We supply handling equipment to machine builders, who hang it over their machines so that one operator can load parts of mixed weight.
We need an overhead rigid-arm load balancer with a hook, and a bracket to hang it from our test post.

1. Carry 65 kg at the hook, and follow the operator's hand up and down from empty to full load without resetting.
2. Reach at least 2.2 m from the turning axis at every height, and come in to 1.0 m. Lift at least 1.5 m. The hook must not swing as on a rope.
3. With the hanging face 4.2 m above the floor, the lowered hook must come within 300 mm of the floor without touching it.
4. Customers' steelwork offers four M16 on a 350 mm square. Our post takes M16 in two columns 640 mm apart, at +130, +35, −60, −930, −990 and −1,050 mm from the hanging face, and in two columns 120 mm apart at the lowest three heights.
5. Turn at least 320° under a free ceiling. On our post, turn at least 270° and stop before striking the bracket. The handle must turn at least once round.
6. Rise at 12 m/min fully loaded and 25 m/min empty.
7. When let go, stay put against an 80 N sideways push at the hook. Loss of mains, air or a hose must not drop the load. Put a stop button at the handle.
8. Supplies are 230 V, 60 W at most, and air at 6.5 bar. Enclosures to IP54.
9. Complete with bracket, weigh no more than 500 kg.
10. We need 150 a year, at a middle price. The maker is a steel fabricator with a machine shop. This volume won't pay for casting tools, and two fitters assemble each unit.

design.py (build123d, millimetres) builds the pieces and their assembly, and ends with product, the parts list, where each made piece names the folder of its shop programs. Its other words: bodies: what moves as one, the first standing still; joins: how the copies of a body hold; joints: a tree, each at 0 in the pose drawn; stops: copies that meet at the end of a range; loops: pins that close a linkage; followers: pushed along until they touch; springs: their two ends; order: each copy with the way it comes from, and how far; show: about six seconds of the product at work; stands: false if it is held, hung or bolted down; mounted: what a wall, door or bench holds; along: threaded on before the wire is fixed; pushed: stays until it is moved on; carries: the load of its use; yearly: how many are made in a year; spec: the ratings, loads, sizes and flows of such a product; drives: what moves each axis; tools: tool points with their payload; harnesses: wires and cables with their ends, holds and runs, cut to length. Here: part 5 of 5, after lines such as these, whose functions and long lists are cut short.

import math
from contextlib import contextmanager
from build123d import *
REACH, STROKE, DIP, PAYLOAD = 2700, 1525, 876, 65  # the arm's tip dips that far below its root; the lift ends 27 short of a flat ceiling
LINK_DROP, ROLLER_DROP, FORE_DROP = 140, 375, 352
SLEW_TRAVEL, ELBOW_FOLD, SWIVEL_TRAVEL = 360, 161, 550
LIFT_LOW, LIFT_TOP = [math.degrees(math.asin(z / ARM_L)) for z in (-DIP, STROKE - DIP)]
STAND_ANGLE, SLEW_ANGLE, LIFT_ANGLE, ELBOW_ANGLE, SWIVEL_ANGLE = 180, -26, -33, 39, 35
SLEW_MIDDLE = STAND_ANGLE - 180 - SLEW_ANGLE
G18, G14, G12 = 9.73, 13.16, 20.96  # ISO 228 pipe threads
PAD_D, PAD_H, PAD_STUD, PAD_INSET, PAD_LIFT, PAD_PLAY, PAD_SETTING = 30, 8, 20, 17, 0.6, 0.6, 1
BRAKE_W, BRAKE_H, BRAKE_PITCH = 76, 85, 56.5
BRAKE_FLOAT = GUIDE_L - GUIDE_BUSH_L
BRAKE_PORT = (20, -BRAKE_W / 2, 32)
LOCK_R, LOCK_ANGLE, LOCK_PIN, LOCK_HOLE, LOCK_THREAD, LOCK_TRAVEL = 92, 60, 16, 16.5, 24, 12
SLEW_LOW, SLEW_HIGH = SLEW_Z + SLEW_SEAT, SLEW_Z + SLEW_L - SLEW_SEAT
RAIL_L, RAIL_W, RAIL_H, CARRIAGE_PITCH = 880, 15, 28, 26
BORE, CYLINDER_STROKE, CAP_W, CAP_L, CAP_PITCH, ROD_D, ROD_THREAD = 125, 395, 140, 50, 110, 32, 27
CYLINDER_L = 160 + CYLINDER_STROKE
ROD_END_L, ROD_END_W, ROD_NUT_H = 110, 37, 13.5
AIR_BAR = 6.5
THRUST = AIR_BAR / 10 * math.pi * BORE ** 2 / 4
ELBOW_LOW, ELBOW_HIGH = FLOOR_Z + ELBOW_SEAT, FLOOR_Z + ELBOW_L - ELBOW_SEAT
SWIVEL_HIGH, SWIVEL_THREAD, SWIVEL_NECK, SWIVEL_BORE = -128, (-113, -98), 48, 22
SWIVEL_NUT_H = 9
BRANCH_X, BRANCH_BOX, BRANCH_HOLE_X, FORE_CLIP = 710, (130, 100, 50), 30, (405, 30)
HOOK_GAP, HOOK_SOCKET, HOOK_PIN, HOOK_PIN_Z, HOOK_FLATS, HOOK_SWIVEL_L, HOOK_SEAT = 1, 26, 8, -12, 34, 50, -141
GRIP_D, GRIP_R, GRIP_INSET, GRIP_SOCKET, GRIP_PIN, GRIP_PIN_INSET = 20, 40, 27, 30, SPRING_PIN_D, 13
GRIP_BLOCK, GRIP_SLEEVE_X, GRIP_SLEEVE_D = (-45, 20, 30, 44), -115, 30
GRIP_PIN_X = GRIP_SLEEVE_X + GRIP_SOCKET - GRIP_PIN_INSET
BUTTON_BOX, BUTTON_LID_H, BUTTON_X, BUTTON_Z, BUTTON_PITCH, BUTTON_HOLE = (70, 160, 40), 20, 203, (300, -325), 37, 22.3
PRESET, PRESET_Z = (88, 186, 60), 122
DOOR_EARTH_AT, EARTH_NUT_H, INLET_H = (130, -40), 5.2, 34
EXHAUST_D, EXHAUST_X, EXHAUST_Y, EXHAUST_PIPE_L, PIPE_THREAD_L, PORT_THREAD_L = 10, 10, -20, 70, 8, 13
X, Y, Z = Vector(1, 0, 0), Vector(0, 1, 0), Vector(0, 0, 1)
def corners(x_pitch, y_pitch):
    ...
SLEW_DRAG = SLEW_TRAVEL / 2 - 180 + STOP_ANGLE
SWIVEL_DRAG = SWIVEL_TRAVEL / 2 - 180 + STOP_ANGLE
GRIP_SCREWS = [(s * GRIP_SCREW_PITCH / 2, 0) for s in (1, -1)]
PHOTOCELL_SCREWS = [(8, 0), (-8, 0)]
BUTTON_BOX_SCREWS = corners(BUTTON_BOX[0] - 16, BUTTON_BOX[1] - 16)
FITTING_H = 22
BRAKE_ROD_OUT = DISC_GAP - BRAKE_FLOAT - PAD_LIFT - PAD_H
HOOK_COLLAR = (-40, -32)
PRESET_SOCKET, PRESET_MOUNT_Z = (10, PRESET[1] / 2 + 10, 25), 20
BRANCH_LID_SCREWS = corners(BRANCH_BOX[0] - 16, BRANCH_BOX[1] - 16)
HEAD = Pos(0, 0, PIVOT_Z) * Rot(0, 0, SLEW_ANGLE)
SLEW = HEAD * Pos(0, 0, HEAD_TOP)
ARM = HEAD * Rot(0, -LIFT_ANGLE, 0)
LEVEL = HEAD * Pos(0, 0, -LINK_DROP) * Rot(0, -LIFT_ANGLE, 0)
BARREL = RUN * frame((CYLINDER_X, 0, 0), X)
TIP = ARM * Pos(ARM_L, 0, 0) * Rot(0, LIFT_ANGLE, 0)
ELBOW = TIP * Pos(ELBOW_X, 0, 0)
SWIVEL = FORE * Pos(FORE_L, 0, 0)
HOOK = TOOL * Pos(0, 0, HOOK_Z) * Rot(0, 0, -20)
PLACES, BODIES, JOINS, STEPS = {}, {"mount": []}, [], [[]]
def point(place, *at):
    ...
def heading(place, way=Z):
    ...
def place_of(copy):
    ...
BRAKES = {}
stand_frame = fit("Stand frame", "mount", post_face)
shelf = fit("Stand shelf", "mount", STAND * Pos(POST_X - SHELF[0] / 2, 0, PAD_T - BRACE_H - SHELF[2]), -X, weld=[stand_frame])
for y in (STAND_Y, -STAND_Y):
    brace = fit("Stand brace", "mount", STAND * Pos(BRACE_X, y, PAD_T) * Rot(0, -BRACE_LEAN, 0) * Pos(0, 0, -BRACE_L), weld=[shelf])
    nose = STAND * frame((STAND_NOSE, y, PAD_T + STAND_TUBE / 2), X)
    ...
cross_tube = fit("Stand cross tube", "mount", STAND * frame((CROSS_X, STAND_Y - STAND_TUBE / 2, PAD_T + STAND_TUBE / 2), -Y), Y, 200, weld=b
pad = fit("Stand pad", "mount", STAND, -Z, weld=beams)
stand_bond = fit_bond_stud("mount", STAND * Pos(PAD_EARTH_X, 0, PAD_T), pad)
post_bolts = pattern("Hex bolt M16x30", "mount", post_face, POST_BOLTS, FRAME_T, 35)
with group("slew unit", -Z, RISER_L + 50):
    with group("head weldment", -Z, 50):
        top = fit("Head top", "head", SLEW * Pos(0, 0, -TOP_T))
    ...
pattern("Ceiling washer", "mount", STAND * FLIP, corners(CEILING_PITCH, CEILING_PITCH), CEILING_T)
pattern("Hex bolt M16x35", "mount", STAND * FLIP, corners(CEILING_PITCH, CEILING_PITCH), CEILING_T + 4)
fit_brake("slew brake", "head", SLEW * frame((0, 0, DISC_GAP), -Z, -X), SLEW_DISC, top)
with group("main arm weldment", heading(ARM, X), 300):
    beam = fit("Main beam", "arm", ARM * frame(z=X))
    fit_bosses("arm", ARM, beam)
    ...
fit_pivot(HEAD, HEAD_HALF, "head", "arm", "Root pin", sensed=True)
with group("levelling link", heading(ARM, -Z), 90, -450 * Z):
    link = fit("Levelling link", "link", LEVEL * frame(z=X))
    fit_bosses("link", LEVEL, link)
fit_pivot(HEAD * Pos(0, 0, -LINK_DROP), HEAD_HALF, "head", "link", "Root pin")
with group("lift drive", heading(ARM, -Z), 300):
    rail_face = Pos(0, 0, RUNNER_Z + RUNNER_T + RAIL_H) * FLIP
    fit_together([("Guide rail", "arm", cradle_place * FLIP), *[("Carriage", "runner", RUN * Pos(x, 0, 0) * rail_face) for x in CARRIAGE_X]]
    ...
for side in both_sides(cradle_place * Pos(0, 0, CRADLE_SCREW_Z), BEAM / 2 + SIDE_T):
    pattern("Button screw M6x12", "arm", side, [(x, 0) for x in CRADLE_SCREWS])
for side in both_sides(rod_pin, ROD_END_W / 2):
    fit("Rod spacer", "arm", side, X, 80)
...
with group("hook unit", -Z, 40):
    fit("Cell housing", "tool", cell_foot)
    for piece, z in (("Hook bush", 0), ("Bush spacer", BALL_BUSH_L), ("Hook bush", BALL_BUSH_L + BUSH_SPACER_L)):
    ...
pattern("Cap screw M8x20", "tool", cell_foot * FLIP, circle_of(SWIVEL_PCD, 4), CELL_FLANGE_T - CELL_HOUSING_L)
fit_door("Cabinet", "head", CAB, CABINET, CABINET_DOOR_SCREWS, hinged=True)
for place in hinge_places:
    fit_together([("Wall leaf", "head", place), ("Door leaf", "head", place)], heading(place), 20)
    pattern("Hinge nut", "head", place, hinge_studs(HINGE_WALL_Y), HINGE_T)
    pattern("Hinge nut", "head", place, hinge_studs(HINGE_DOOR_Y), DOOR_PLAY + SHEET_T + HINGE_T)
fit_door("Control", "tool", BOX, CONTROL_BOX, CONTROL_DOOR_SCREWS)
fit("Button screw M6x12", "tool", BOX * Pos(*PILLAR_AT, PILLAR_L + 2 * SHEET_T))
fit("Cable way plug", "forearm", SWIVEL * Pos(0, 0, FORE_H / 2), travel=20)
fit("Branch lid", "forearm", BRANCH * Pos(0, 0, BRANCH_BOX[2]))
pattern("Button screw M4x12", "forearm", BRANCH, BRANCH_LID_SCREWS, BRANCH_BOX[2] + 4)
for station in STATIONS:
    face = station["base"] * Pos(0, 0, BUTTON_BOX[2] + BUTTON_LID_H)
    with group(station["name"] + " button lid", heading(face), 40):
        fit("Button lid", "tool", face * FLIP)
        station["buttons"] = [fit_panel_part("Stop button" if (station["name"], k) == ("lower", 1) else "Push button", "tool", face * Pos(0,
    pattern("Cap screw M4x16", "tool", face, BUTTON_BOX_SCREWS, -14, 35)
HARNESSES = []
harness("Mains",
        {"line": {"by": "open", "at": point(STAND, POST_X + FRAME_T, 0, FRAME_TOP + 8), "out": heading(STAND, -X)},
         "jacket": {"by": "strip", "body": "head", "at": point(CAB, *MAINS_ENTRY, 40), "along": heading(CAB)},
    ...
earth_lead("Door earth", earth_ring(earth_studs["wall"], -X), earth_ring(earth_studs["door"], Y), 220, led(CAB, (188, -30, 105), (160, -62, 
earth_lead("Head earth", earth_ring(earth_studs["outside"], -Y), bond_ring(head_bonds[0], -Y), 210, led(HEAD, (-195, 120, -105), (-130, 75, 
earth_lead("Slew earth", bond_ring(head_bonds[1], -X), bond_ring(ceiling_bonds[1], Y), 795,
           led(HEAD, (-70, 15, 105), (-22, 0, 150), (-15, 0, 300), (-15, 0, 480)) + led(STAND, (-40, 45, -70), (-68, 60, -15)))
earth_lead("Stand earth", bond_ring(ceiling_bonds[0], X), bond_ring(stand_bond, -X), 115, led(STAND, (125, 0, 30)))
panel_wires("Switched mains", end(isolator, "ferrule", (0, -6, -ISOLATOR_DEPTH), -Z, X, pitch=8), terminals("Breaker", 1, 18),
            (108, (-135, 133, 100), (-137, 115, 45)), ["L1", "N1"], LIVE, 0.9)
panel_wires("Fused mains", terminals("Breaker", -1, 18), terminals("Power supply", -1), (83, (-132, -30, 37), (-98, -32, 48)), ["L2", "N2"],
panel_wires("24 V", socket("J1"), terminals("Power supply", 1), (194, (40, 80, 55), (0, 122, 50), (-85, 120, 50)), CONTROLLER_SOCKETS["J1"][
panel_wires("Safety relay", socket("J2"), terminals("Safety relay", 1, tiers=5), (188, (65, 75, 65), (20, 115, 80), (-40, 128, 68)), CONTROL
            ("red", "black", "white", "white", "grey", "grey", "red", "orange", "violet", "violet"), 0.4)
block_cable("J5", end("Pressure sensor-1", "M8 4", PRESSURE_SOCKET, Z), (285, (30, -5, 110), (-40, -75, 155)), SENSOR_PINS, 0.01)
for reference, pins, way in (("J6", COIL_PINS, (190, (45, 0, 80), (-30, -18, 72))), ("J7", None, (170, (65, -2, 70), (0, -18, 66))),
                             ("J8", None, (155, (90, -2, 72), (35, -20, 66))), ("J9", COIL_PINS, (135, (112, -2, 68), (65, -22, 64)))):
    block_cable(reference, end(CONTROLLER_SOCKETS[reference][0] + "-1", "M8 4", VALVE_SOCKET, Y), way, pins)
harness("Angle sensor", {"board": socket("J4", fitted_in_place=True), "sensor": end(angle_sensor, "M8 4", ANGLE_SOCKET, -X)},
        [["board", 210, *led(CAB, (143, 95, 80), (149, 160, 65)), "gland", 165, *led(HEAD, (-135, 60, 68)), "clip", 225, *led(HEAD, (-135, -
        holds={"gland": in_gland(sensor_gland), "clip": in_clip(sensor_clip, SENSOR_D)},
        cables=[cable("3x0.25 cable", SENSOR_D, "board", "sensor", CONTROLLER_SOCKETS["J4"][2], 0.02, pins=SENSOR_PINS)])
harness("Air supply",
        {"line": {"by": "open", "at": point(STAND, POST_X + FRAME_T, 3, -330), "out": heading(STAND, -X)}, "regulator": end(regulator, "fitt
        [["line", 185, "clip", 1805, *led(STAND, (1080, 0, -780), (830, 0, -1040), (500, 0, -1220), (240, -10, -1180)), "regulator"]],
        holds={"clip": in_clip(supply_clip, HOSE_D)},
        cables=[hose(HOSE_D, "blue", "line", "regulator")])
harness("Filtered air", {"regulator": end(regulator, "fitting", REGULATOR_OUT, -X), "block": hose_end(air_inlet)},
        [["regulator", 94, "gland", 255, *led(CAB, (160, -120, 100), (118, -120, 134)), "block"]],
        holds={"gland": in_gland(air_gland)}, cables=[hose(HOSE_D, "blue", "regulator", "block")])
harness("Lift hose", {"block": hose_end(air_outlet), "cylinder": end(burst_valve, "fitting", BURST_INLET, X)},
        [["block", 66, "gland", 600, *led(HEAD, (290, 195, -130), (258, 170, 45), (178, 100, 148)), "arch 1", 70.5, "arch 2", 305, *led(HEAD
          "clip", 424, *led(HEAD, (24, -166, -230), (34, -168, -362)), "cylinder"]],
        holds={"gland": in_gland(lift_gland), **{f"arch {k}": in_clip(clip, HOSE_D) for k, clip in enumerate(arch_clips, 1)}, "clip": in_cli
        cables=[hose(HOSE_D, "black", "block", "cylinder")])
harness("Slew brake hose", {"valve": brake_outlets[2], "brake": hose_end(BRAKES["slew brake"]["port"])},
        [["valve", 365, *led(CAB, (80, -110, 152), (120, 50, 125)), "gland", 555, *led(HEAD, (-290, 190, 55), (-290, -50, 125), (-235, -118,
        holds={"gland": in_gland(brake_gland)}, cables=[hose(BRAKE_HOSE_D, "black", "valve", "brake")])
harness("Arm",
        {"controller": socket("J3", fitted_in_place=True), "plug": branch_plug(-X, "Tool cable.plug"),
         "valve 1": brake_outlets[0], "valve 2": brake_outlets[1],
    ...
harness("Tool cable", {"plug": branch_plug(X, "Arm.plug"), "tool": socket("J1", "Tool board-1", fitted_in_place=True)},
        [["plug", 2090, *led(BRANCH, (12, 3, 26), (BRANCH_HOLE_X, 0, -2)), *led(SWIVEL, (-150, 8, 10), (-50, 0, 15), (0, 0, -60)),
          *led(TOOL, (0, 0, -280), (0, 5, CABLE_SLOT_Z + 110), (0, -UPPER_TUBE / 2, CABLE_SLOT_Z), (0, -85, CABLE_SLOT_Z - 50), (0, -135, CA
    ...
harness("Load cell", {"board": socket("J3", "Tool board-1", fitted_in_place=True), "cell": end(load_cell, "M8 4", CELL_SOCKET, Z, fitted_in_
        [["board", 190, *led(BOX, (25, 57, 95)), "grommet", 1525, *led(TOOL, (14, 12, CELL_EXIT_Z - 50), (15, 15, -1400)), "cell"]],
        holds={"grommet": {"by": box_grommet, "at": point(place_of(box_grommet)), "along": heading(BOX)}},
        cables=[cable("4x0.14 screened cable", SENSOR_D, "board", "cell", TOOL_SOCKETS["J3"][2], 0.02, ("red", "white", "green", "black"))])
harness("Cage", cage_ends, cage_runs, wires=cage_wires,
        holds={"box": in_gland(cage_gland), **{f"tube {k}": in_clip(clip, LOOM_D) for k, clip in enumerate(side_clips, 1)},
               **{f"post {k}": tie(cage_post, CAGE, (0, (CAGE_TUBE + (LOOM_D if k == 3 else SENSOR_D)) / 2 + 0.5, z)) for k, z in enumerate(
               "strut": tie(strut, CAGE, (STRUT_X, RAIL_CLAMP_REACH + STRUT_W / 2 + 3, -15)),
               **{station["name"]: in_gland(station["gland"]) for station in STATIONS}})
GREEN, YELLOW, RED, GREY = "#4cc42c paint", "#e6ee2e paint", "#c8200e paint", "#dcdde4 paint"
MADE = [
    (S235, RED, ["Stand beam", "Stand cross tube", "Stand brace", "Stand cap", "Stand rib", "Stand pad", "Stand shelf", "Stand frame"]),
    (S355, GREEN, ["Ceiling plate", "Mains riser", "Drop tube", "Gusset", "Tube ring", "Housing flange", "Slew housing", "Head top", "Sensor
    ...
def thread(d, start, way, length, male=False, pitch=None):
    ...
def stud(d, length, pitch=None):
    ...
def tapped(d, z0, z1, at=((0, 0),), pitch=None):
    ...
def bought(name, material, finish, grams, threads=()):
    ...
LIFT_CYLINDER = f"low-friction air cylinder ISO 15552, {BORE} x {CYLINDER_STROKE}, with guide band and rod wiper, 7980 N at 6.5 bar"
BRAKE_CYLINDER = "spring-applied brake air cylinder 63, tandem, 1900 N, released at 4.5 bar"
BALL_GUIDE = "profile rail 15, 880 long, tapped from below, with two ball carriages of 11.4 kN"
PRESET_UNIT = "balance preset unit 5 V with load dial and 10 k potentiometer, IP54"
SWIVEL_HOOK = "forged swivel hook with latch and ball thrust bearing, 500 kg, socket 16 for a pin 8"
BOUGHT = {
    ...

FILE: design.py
    "Carriage": bought(BALL_GUIDE, "bearing steel 100Cr6", "ground steel", 180, tapped(4, RAIL_H, RAIL_H - 7, corners(CARRIAGE_PITCH, CARRIAGE_PITCH))),
    "Slew seal": bought("shaft seal 100 x 140 x 13", "rubber NBR", "black rubber", 110),
    "Elbow seal": bought("shaft seal 60 x 90 x 10", "rubber NBR", "black rubber", 45),
    "Slew nut": bought("self-locking bearing nut KMK 16, M80 x 2", "steel", "steel", 470, tapped(80, 0, 18, pitch=2)),
    "Elbow nut": bought("self-locking bearing nut KMK 10, M50 x 1.5", "steel", "steel", 190, tapped(50, 0, 14, pitch=1.5)),
    "Swivel nut": bought("self-locking bearing nut with steel friction ring, size KM 8, M40 x 1.5", "steel", "steel", 85, tapped(40, 0, SWIVEL_NUT_H, pitch=1.5)),
    "Hook bush": bought("linear ball bush 16 x 28 x 37, standard, 774 N", "bearing steel", "ground steel", 69),
    "Cylinder barrel": bought(LIFT_CYLINDER, "aluminium", "aluminium", 7470,
                              tapped(12, 0, 20, corners(CAP_PITCH, CAP_PITCH)) + tapped(12, CYLINDER_L, CYLINDER_L - 20, corners(CAP_PITCH, CAP_PITCH))
                              + [thread(G12, (-CAP_W / 2, 0, z), X, 14) for z in (28, CYLINDER_L - 28)]),
    "Piston rod": bought(LIFT_CYLINDER, "steel", "chrome", 4630, [thread(ROD_THREAD, (0, 0, 0), Z, 54, True, 2)]),
    "Rod nut": bought("piston rod nut M27 x 2", "steel", "zinc steel", 90, tapped(ROD_THREAD, 0, ROD_NUT_H, pitch=2)),
    "Rod end": bought("female rod end ISO 8139, M27 x 2, bore 30", "steel", "zinc steel", 1100, tapped(ROD_THREAD, 0, 51, pitch=2)),
    "Barrel eye": bought("swivel flange ISO 15552 MP6 with spherical bearing, for bore 125, pin 30", "aluminium", "aluminium", 1410),
    "Burst valve": bought("hose-burst valve G1/2 with push-in elbow 10", "brass", "brass", 210, stud(G12, 11)),
    "Vent filter": bought("sintered vent filter G1/2", "brass", "brass", 50, stud(G12, 11)),
    "Brake cylinder": bought(BRAKE_CYLINDER, "aluminium", "aluminium", 1000, tapped(8, 0, 19, corners(BRAKE_PITCH, BRAKE_PITCH)) + [thread(G18, BRAKE_PORT, Y, 8)]),
    "Brake piston": bought(BRAKE_CYLINDER, "steel", "chrome", 200, tapped(10, -BRAKE_ROD_OUT, PAD_STUD + 4 - BRAKE_ROD_OUT)),
    "Brake pad": bought("round brake pad 30 x 8 on a steel back with M10 stud", "steel", "blackened steel", 42, stud(10, PAD_STUD)),
    "Brake fitting": bought("push-in fitting G1/8 for 6 mm hose", "brass", "#1e6fe0 plastic", 14, stud(G18, 7)),
    "Manifold fitting": bought("push-in fitting G1/4 for 10 mm hose", "brass", "nickel", 26, stud(G14, 7)),
    "Check valve": bought("push-in non-return valve G1/4 for 10 mm hose", "brass", "nickel", 42, stud(G14, 7)),
    "Manifold plug": bought("screw plug G1/4 with seal", "brass", "nickel", 12, stud(G14, 7)),
    "Exhaust pipe": bought("barrel nipple R1/4 x 70", "brass", "brass", 42, [thread(G14, (0, 0, z), way, 10, True) for z, way in ((0, Z), (EXHAUST_PIPE_L, -Z))]),
    "Silencer": bought("porous sintered exhaust silencer, G1/4 female, 1800 l/min", "brass", "brass", 35, tapped(G14, 0, 12)),
    "Filter regulator": bought("filter regulator 40 um, 10 bar, with gauge, bracket and push-in ports 10", "aluminium", "grey plastic", 520),
    "Proportional valve": bought("proportional pressure valve 0 to 8 bar, 24 V 4 W, set by 0 to 10 V", "aluminium", "aluminium", 350),
    "Shut-off valve": bought("shut-off valve, normally closed, two coils 24 V 2 W", "aluminium", "aluminium", 260),
    "Bleed valve": bought("throttled bleed valve, normally closed, with hand override, 24 V 2 W", "aluminium", "aluminium", 140),
    "Brake valve": bought("3/2 valve with three push-in outlets 6, 24 V 2 W", "aluminium", "aluminium", 150),
    "Pressure sensor": bought("pressure sensor 0 to 10 bar, G1/4, 5 V ratiometric", "stainless steel", "stainless steel", 60, stud(G14, 8)),
    "Angle sensor": bought("magnetic angle sensor 5 V ratiometric, IP67", "aluminium", "aluminium", 110),
    "Hook swivel": bought(SWIVEL_HOOK, "steel", "#d01c1c paint", 260),
    "Hook": bought(SWIVEL_HOOK, "steel", "#d01c1c paint", 450),
    "Load cell": bought("ring load cell 200 kg, 350 ohm, 2 mV/V, with M8 socket", "stainless steel", "stainless steel", 150),
    "Tee fitting": bought("tube clamp tee 22 with pinch screws", "aluminium", "aluminium", 100),
    "Tube plug": bought("ribbed tube plug 22", "TPE", "grey plastic", 3),
    "Pipe clamp half": bought("pipe clamp half DIN 3015-1, size 3, 22", "aluminium", "aluminium", 45),
    "Grip sensor": bought("single-point grip force sensor 500 N, compensated for moments to 60 N m, with amplifier, 5 V", "aluminium", "aluminium", 290,
                          tapped(6, 0, 19, GRIP_SCREWS) + tapped(6, GRIP_INSET + GRIP_SLEEVE_D / 2, GRIP_INSET + GRIP_D / 2, [(GRIP_PIN_X, 0)])),
    "Photocell": bought("laser photocell, class 1, background suppressed beyond 850, 24 V PNP, with M3 inserts", "ABS", "grey plastic", 15, tapped(3, 0, 7, PHOTOCELL_SCREWS)),
    "Preset unit": bought(PRESET_UNIT, "aluminium", GREY, 650, [thread(6, (PRESET[0] / 2, 0, PRESET_MOUNT_Z), -X, 14)]),
    "Preset knob": bought(PRESET_UNIT, "ABS", "dark grey plastic", 30),
    "Button box": bought("button enclosure base 70 x 160 with M4 inserts, IP65", "PC", "grey plastic", 120,
                         tapped(4, 0, 12, BUTTON_BOX_SCREWS) + tapped(4, BUTTON_BOX[2], BUTTON_BOX[2] - 14, BUTTON_BOX_SCREWS)),
    "Button lid": bought("button enclosure lid 70 x 160 with seal, three holes 22.3", "PC", "#e8e8ee plastic", 70),
    "Push button": bought("panel push button 22 mm, 1 NO, 24 V 1 A, with plug socket", "PA6", "black plastic", 25, stud(22, 14, 1)),
    "Stop button": bought("latching emergency stop button 22 mm, 2 NC, 24 V 1 A, with plug socket", "PA6", "black plastic", 40, stud(22, 14, 1)),
    "Isolator": bought("rotary mains switch 22 mm, two poles, 250 V 6 A", "PA6 V0", "black plastic", 60, stud(22, 14, 1)),
    "Vent plug": bought("pressure equalising plug M22 x 1", "PA6", "black plastic", 9, stud(22, 9, 1)),
    "Button nut": bought("hex lock nut M22x1, 26 across flats, 2.5 high", "brass", "nickel", 4, tapped(22, 0, 2.5, pitch=1)),
    "Branch box": bought("junction box base 130 x 100 with M4 inserts, IP65", "PC", "black plastic", 140, tapped(4, BRANCH_BOX[2], BRANCH_BOX[2] - 12, BRANCH_LID_SCREWS)),
    "Branch lid": bought("junction box lid 130 x 100 with seal", "PC", "#4a4a44 plastic", 60),
    "DIN rail": bought("top-hat rail EN 60715, 35 x 7.5, 150 long", "steel", "zinc steel", 50),
    "Breaker": bought("circuit breaker, two poles, 230 V C2 A, for top-hat rail", "PA6 V0", "light grey plastic", 220),
    "Power supply": bought("power supply 115/230 V to 24 V 2.5 A 60 W, class II, for top-hat rail", "PC V0", "blue plastic", 330),
    "Safety relay": bought("safety relay, two channels, monitored manual reset, 24 V 2 W, contacts 6 A, for top-hat rail", "PA6 V0", "yellow plastic", 190),
    "Cable gland": bought("cable gland M16 x 1.5, for 4 to 8", "PA6", "black plastic", 8, stud(16, 8, 1.5)),
    "Small gland": bought("cable gland M16 x 1.5, for 2 to 6", "PA6", "black plastic", 8, stud(16, 8, 1.5)),
    "Hose gland": bought("cable gland M20 x 1.5, for 6 to 12", "PA6", "black plastic", 12, stud(20, 8, 1.5)),
    "Loom gland": bought("conduit gland M20 x 1.5", "PA6", "black plastic", 11, stud(20, 8, 1.5)),
    "Conduit gland": bought("conduit gland M25 x 1.5", "PA6", "black plastic", 14, stud(25, 8, 1.5)),
    "Cable gland nut": bought("hex lock nut M16x1.5, 19 across flats, 2.8 high", "brass", "nickel", 3, tapped(16, 0, 2.8, pitch=1.5)),
    "Hose gland nut": bought("hex lock nut M20x1.5, 24 across flats, 3 high", "brass", "nickel", 5, tapped(20, 0, 3, pitch=1.5)),
    "Conduit gland nut": bought("hex lock nut M25x1.5, 30 across flats, 3.5 high", "brass", "nickel", 8, tapped(25, 0, 3.5, pitch=1.5)),

    "Access plug": bought("rubber blanking plug for a 15 hole in a 3 wall", "rubber", "black rubber", 1),
    "Cable way plug": bought("rubber blanking plug for a 30 hole in a 3 wall", "rubber", "black rubber", 6),
    "Exhaust grommet": bought("rubber grommet for a 20 hole in a 1.5 wall", "rubber", "black rubber", 2),
    "Forearm grommet": bought("rubber grommet for a 20 hole in a 3 wall", "rubber", "black rubber", 2),
    "Tube grommet": bought("rubber grommet for a 20 hole in a 2.5 wall", "rubber", "black rubber", 2),
    "Slot grommet": bought("oval rubber grommet for a 100 x 20 slot in a 2.5 wall", "rubber", "black rubber", 9),
    "Box grommet": bought("rubber grommet for a 10 hole in a 1.5 wall", "rubber", "black rubber", 1),
    "Conduit clip": bought("rubber-lined P-clip 21 x 15", "steel", "black rubber", 16),
    "Hose clip": bought("rubber-lined P-clip 10 x 15", "steel", "black rubber", 10),
    "Cable clip": bought("rubber-lined P-clip 6.5 x 15", "steel", "black rubber", 8),
    "Loom clip": bought("rubber-lined P-clip 14 x 15", "steel", "black rubber", 12),
    "Sensor clip": bought("rubber-lined P-clip 4.5 x 15", "steel", "black rubber", 7),
}


def hinge(name, on, moves, place, axis, travel=None, **more):
    return {"name": name, "type": "hinge", "on": on, "moves": moves, "at": point(place), "axis": heading(place, axis), **({"range": travel} if travel else {}), **more}


def slide(name, on, place, axis, travel, **more):
    return {"name": name, "type": "slide", "on": on, "moves": name, "at": point(place), "axis": heading(place, axis), "range": [0, travel], **more}


SLEW_RANGE = [SLEW_MIDDLE - SLEW_TRAVEL / 2, SLEW_MIDDLE + SLEW_TRAVEL / 2]
LIFT_RANGE = [LIFT_LOW - LIFT_ANGLE, LIFT_TOP - LIFT_ANGLE]
ELBOW_RANGE = [-ELBOW_FOLD - ELBOW_ANGLE, ELBOW_FOLD - ELBOW_ANGLE]
SWIVEL_RANGE = [-SWIVEL_TRAVEL / 2, SWIVEL_TRAVEL / 2]
# The runner keeps the thrust parallel to the arm, so hook and piston move as ARM_L to ROLLER_DROP at every height.
# This is the torque with the arm level; above and below, it falls just as the load's does
LIFT_TORQUE = round(THRUST * ROLLER_DROP / 1000)

product = {
    "name": "Overhead rigid-arm air balancer with hook, 65 kg",
    "yearly": 150,
    "pieces": {**{name: {"folder": name.lower().replace(" ", "_"), "material": material, "finish": finish} for material, finish, names in MADE for name in names}, **BOUGHT},
    "bodies": BODIES,
    "joins": JOINS,
    "joints": [
        # On this stand the slew lock stays in: it pins the drag ring, which then stops the arm 153 degrees each way from the middle, short of the braces.
        # Under a free ceiling it is drawn back to its rest, for the whole turn
        hinge("slew", "mount", "head", SLEW * Pos(0, 0, SLEW_LOW), Z, SLEW_RANGE, after={"slew lock": LOCK_TRAVEL}),
        slide("slew lock", "head", lock_place, Z, LOCK_TRAVEL, holds_by=slew_lock),
        # The cylinder's front cushion ends the lift above, short of a flat ceiling, and the buffer on its rod below
        hinge("lift", "head", "arm", HEAD, -Y, LIFT_RANGE),
        hinge("link", "head", "link", LEVEL, -Y),
        hinge("level", "arm", "elbow head", TIP, -Y),
        {"name": "runner", "type": "slide", "on": "arm", "moves": "runner", "at": point(BARREL), "axis": heading(ARM, -X)},
        hinge("roller", "head", "roller", roller_pin, -Y),
        hinge("elbow", "elbow head", "forearm", ELBOW * Pos(0, 0, ELBOW_LOW), Z, ELBOW_RANGE),
        hinge("swivel", "forearm", "tool", SWIVEL * Pos(0, 0, SWIVEL_HIGH), Z, SWIVEL_RANGE),
        hinge("hook", "tool", "hook", HOOK * Pos(0, 0, HOOK_COLLAR[0]), Z),
        hinge("slew ring", "head", "slew ring", SLEW, Z, [-SLEW_DRAG, SLEW_DRAG], after={"slew lock": LOCK_TRAVEL}),
        hinge("swivel ring", "tool", "swivel ring", swivel_disc, Z, [-SWIVEL_DRAG, SWIVEL_DRAG]),
        *[slide(b["caliper"], b["on"], b["place"], Z, PAD_PLAY) for b in BRAKES.values()],
        *[slide(name, b["caliper"], b["place"], -Z, PAD_LIFT + PAD_PLAY, after={b["caliper"]: PAD_PLAY}) for name, b in BRAKES.items()],
    ],
    "loops": [
        {"between": ["link", "elbow head"], "at": point(TIP, 0, 0, -LINK_DROP), "axis": heading(TIP, -Y)},
        # The thrust goes from the track into the roller; the yoke's slots only keep the two together
        {"between": ["runner", "head"], "type": "slot", "at": point(roller_pin), "axis": heading(HEAD, -Y), "along": heading(ARM)},
    ],
    "followers": [
        {"joint": "slew ring", "between": [slew_drag, slew_stop], "pushed": True},
        {"joint": "swivel ring", "between": [swivel_drag, swivel_stop], "pushed": True},
    ],
    "stops": [
        *[{"joint": "slew", "at": at, "between": [slew_drag, block]} for at, block in zip(SLEW_RANGE, slew_limits)],
        *[{"joint": "elbow", "at": at, "between": [stop_lug, tyre]} for at, tyre in zip(ELBOW_RANGE, elbow_limits)],
        *[{"joint": "swivel", "at": at, "between": [swivel_drag, block]} for at, block in zip(SWIVEL_RANGE, swivel_limits)],
    ],
    "springs": [{"copy": spring, "from": [b["caliper"], point(place_of(spring))], "to": [b["on"], point(place_of(spring), 0, 0, BRAKE_FLOAT)]}
                for b in BRAKES.values() for spring in b["springs"]],
    "drives": [
        # 18 degrees a second are 30 m/min, with the hook empty; the rated load balances at 5.7 bar and rises at half that speed
        {"joint": "lift", "by": lift_cylinder, "rated": LIFT_TORQUE, "peak": LIFT_TORQUE, "speed": 18},
        # Slew, elbow and swivel are pushed by hand and held by these brakes: springs give the force, and air only releases
        *[{"joint": name, "by": b["by"], "rated": 1900, "peak": 1900, "speed": 10} for name, b in BRAKES.items()],
    ],
    "tools": [{"on": hook, "at": point(HOOK, 0, 0, HOOK_SEAT), "payload_kg": PAYLOAD}],
    "carries": [{"on": [hook], "newtons": round(PAYLOAD * 9.81)}],
    # Rails
    #   mains       115 or 230 V, 0.9 A   slew axis, isolator, breaker C2, power supply; earth on the cabinet's own stud, and leads to door, head, ceiling plate and stand
    #   +24V        fused at 1.25 A       power supply to controller J1; feeds relay, and +24V_SAFE, 0.75 A in all
    #   +24V_SAFE   0.5 A                 through the safety relay's contacts at J2; feeds all four valves
    #   +5V         0.5 A                 a converter on each board; feeds chips and sensors
    #   air         6.5 bar               blue hose, filter regulator, non-return valve, manifold; the exhaust leaves by the silencer under the cabinet
    # Outputs
    #   proportional valve   LM358, 0 to 10 V, J8; its air passes the shut-off valve and the lift hose to the cylinder
    #   shut-off valve       Q2 and Q3, J7; shut without current
    #   bleed valve          Q1, J6; shut without current, so the load stays if the mains fails; its hand override then lets it down slowly
    #   brake valve          Q4, J9; three hoses release the brakes, whose springs apply them without current
    # Inputs
    #   angle sensor J4 and pressure sensor J5 of the controller board
    #   load cell J3 of the tool board (AD623); both grip sensors, preset knob, dial and four buttons J2; on by CAN in the arm cable
    #   stop button: two channels through the cage loom and the arm cable to the safety relay, which cuts +24V_SAFE: the load stays, the brakes close
    #   reset button, below it: the same way to the relay's start loop; after a stop or a mains cut nothing moves until it is pressed and let go
    # Both boards have ground poured on each side, and a TVS array on the CAN pair at the arm cable's socket
    # The screens are drained at the boards, but their drain wires are not listed
    "harnesses": HARNESSES,
    "order": STEPS[0],
    "show": [
        {"move": {"lift": 45}, "seconds": 1.5},
        {"move": {"slew": 55, "elbow": -85, "swivel": 120}, "seconds": 1.8},
        {"move": {"lift": 12}, "seconds": 1.2},
        {"move": {"lift": 35}, "seconds": 0.8},
        {"move": {"slew": 0, "elbow": 0, "swivel": 0, "lift": 0}, "seconds": 1.7},
    ],
    "stands": False,
    "mounted": [stand_frame, *post_bolts],
    "spec": {"grams": 389000, "volts": 230, "watts": 60, "ip": 54,
             "flows": [{"of": "air", "bar": AIR_BAR, "in": point(place_of(air_inlet), 0, 0, INLET_H - 2), "out": point(place_of(air_outlet), 0, 0, FITTING_H - 2), "bore": 5}]},
}
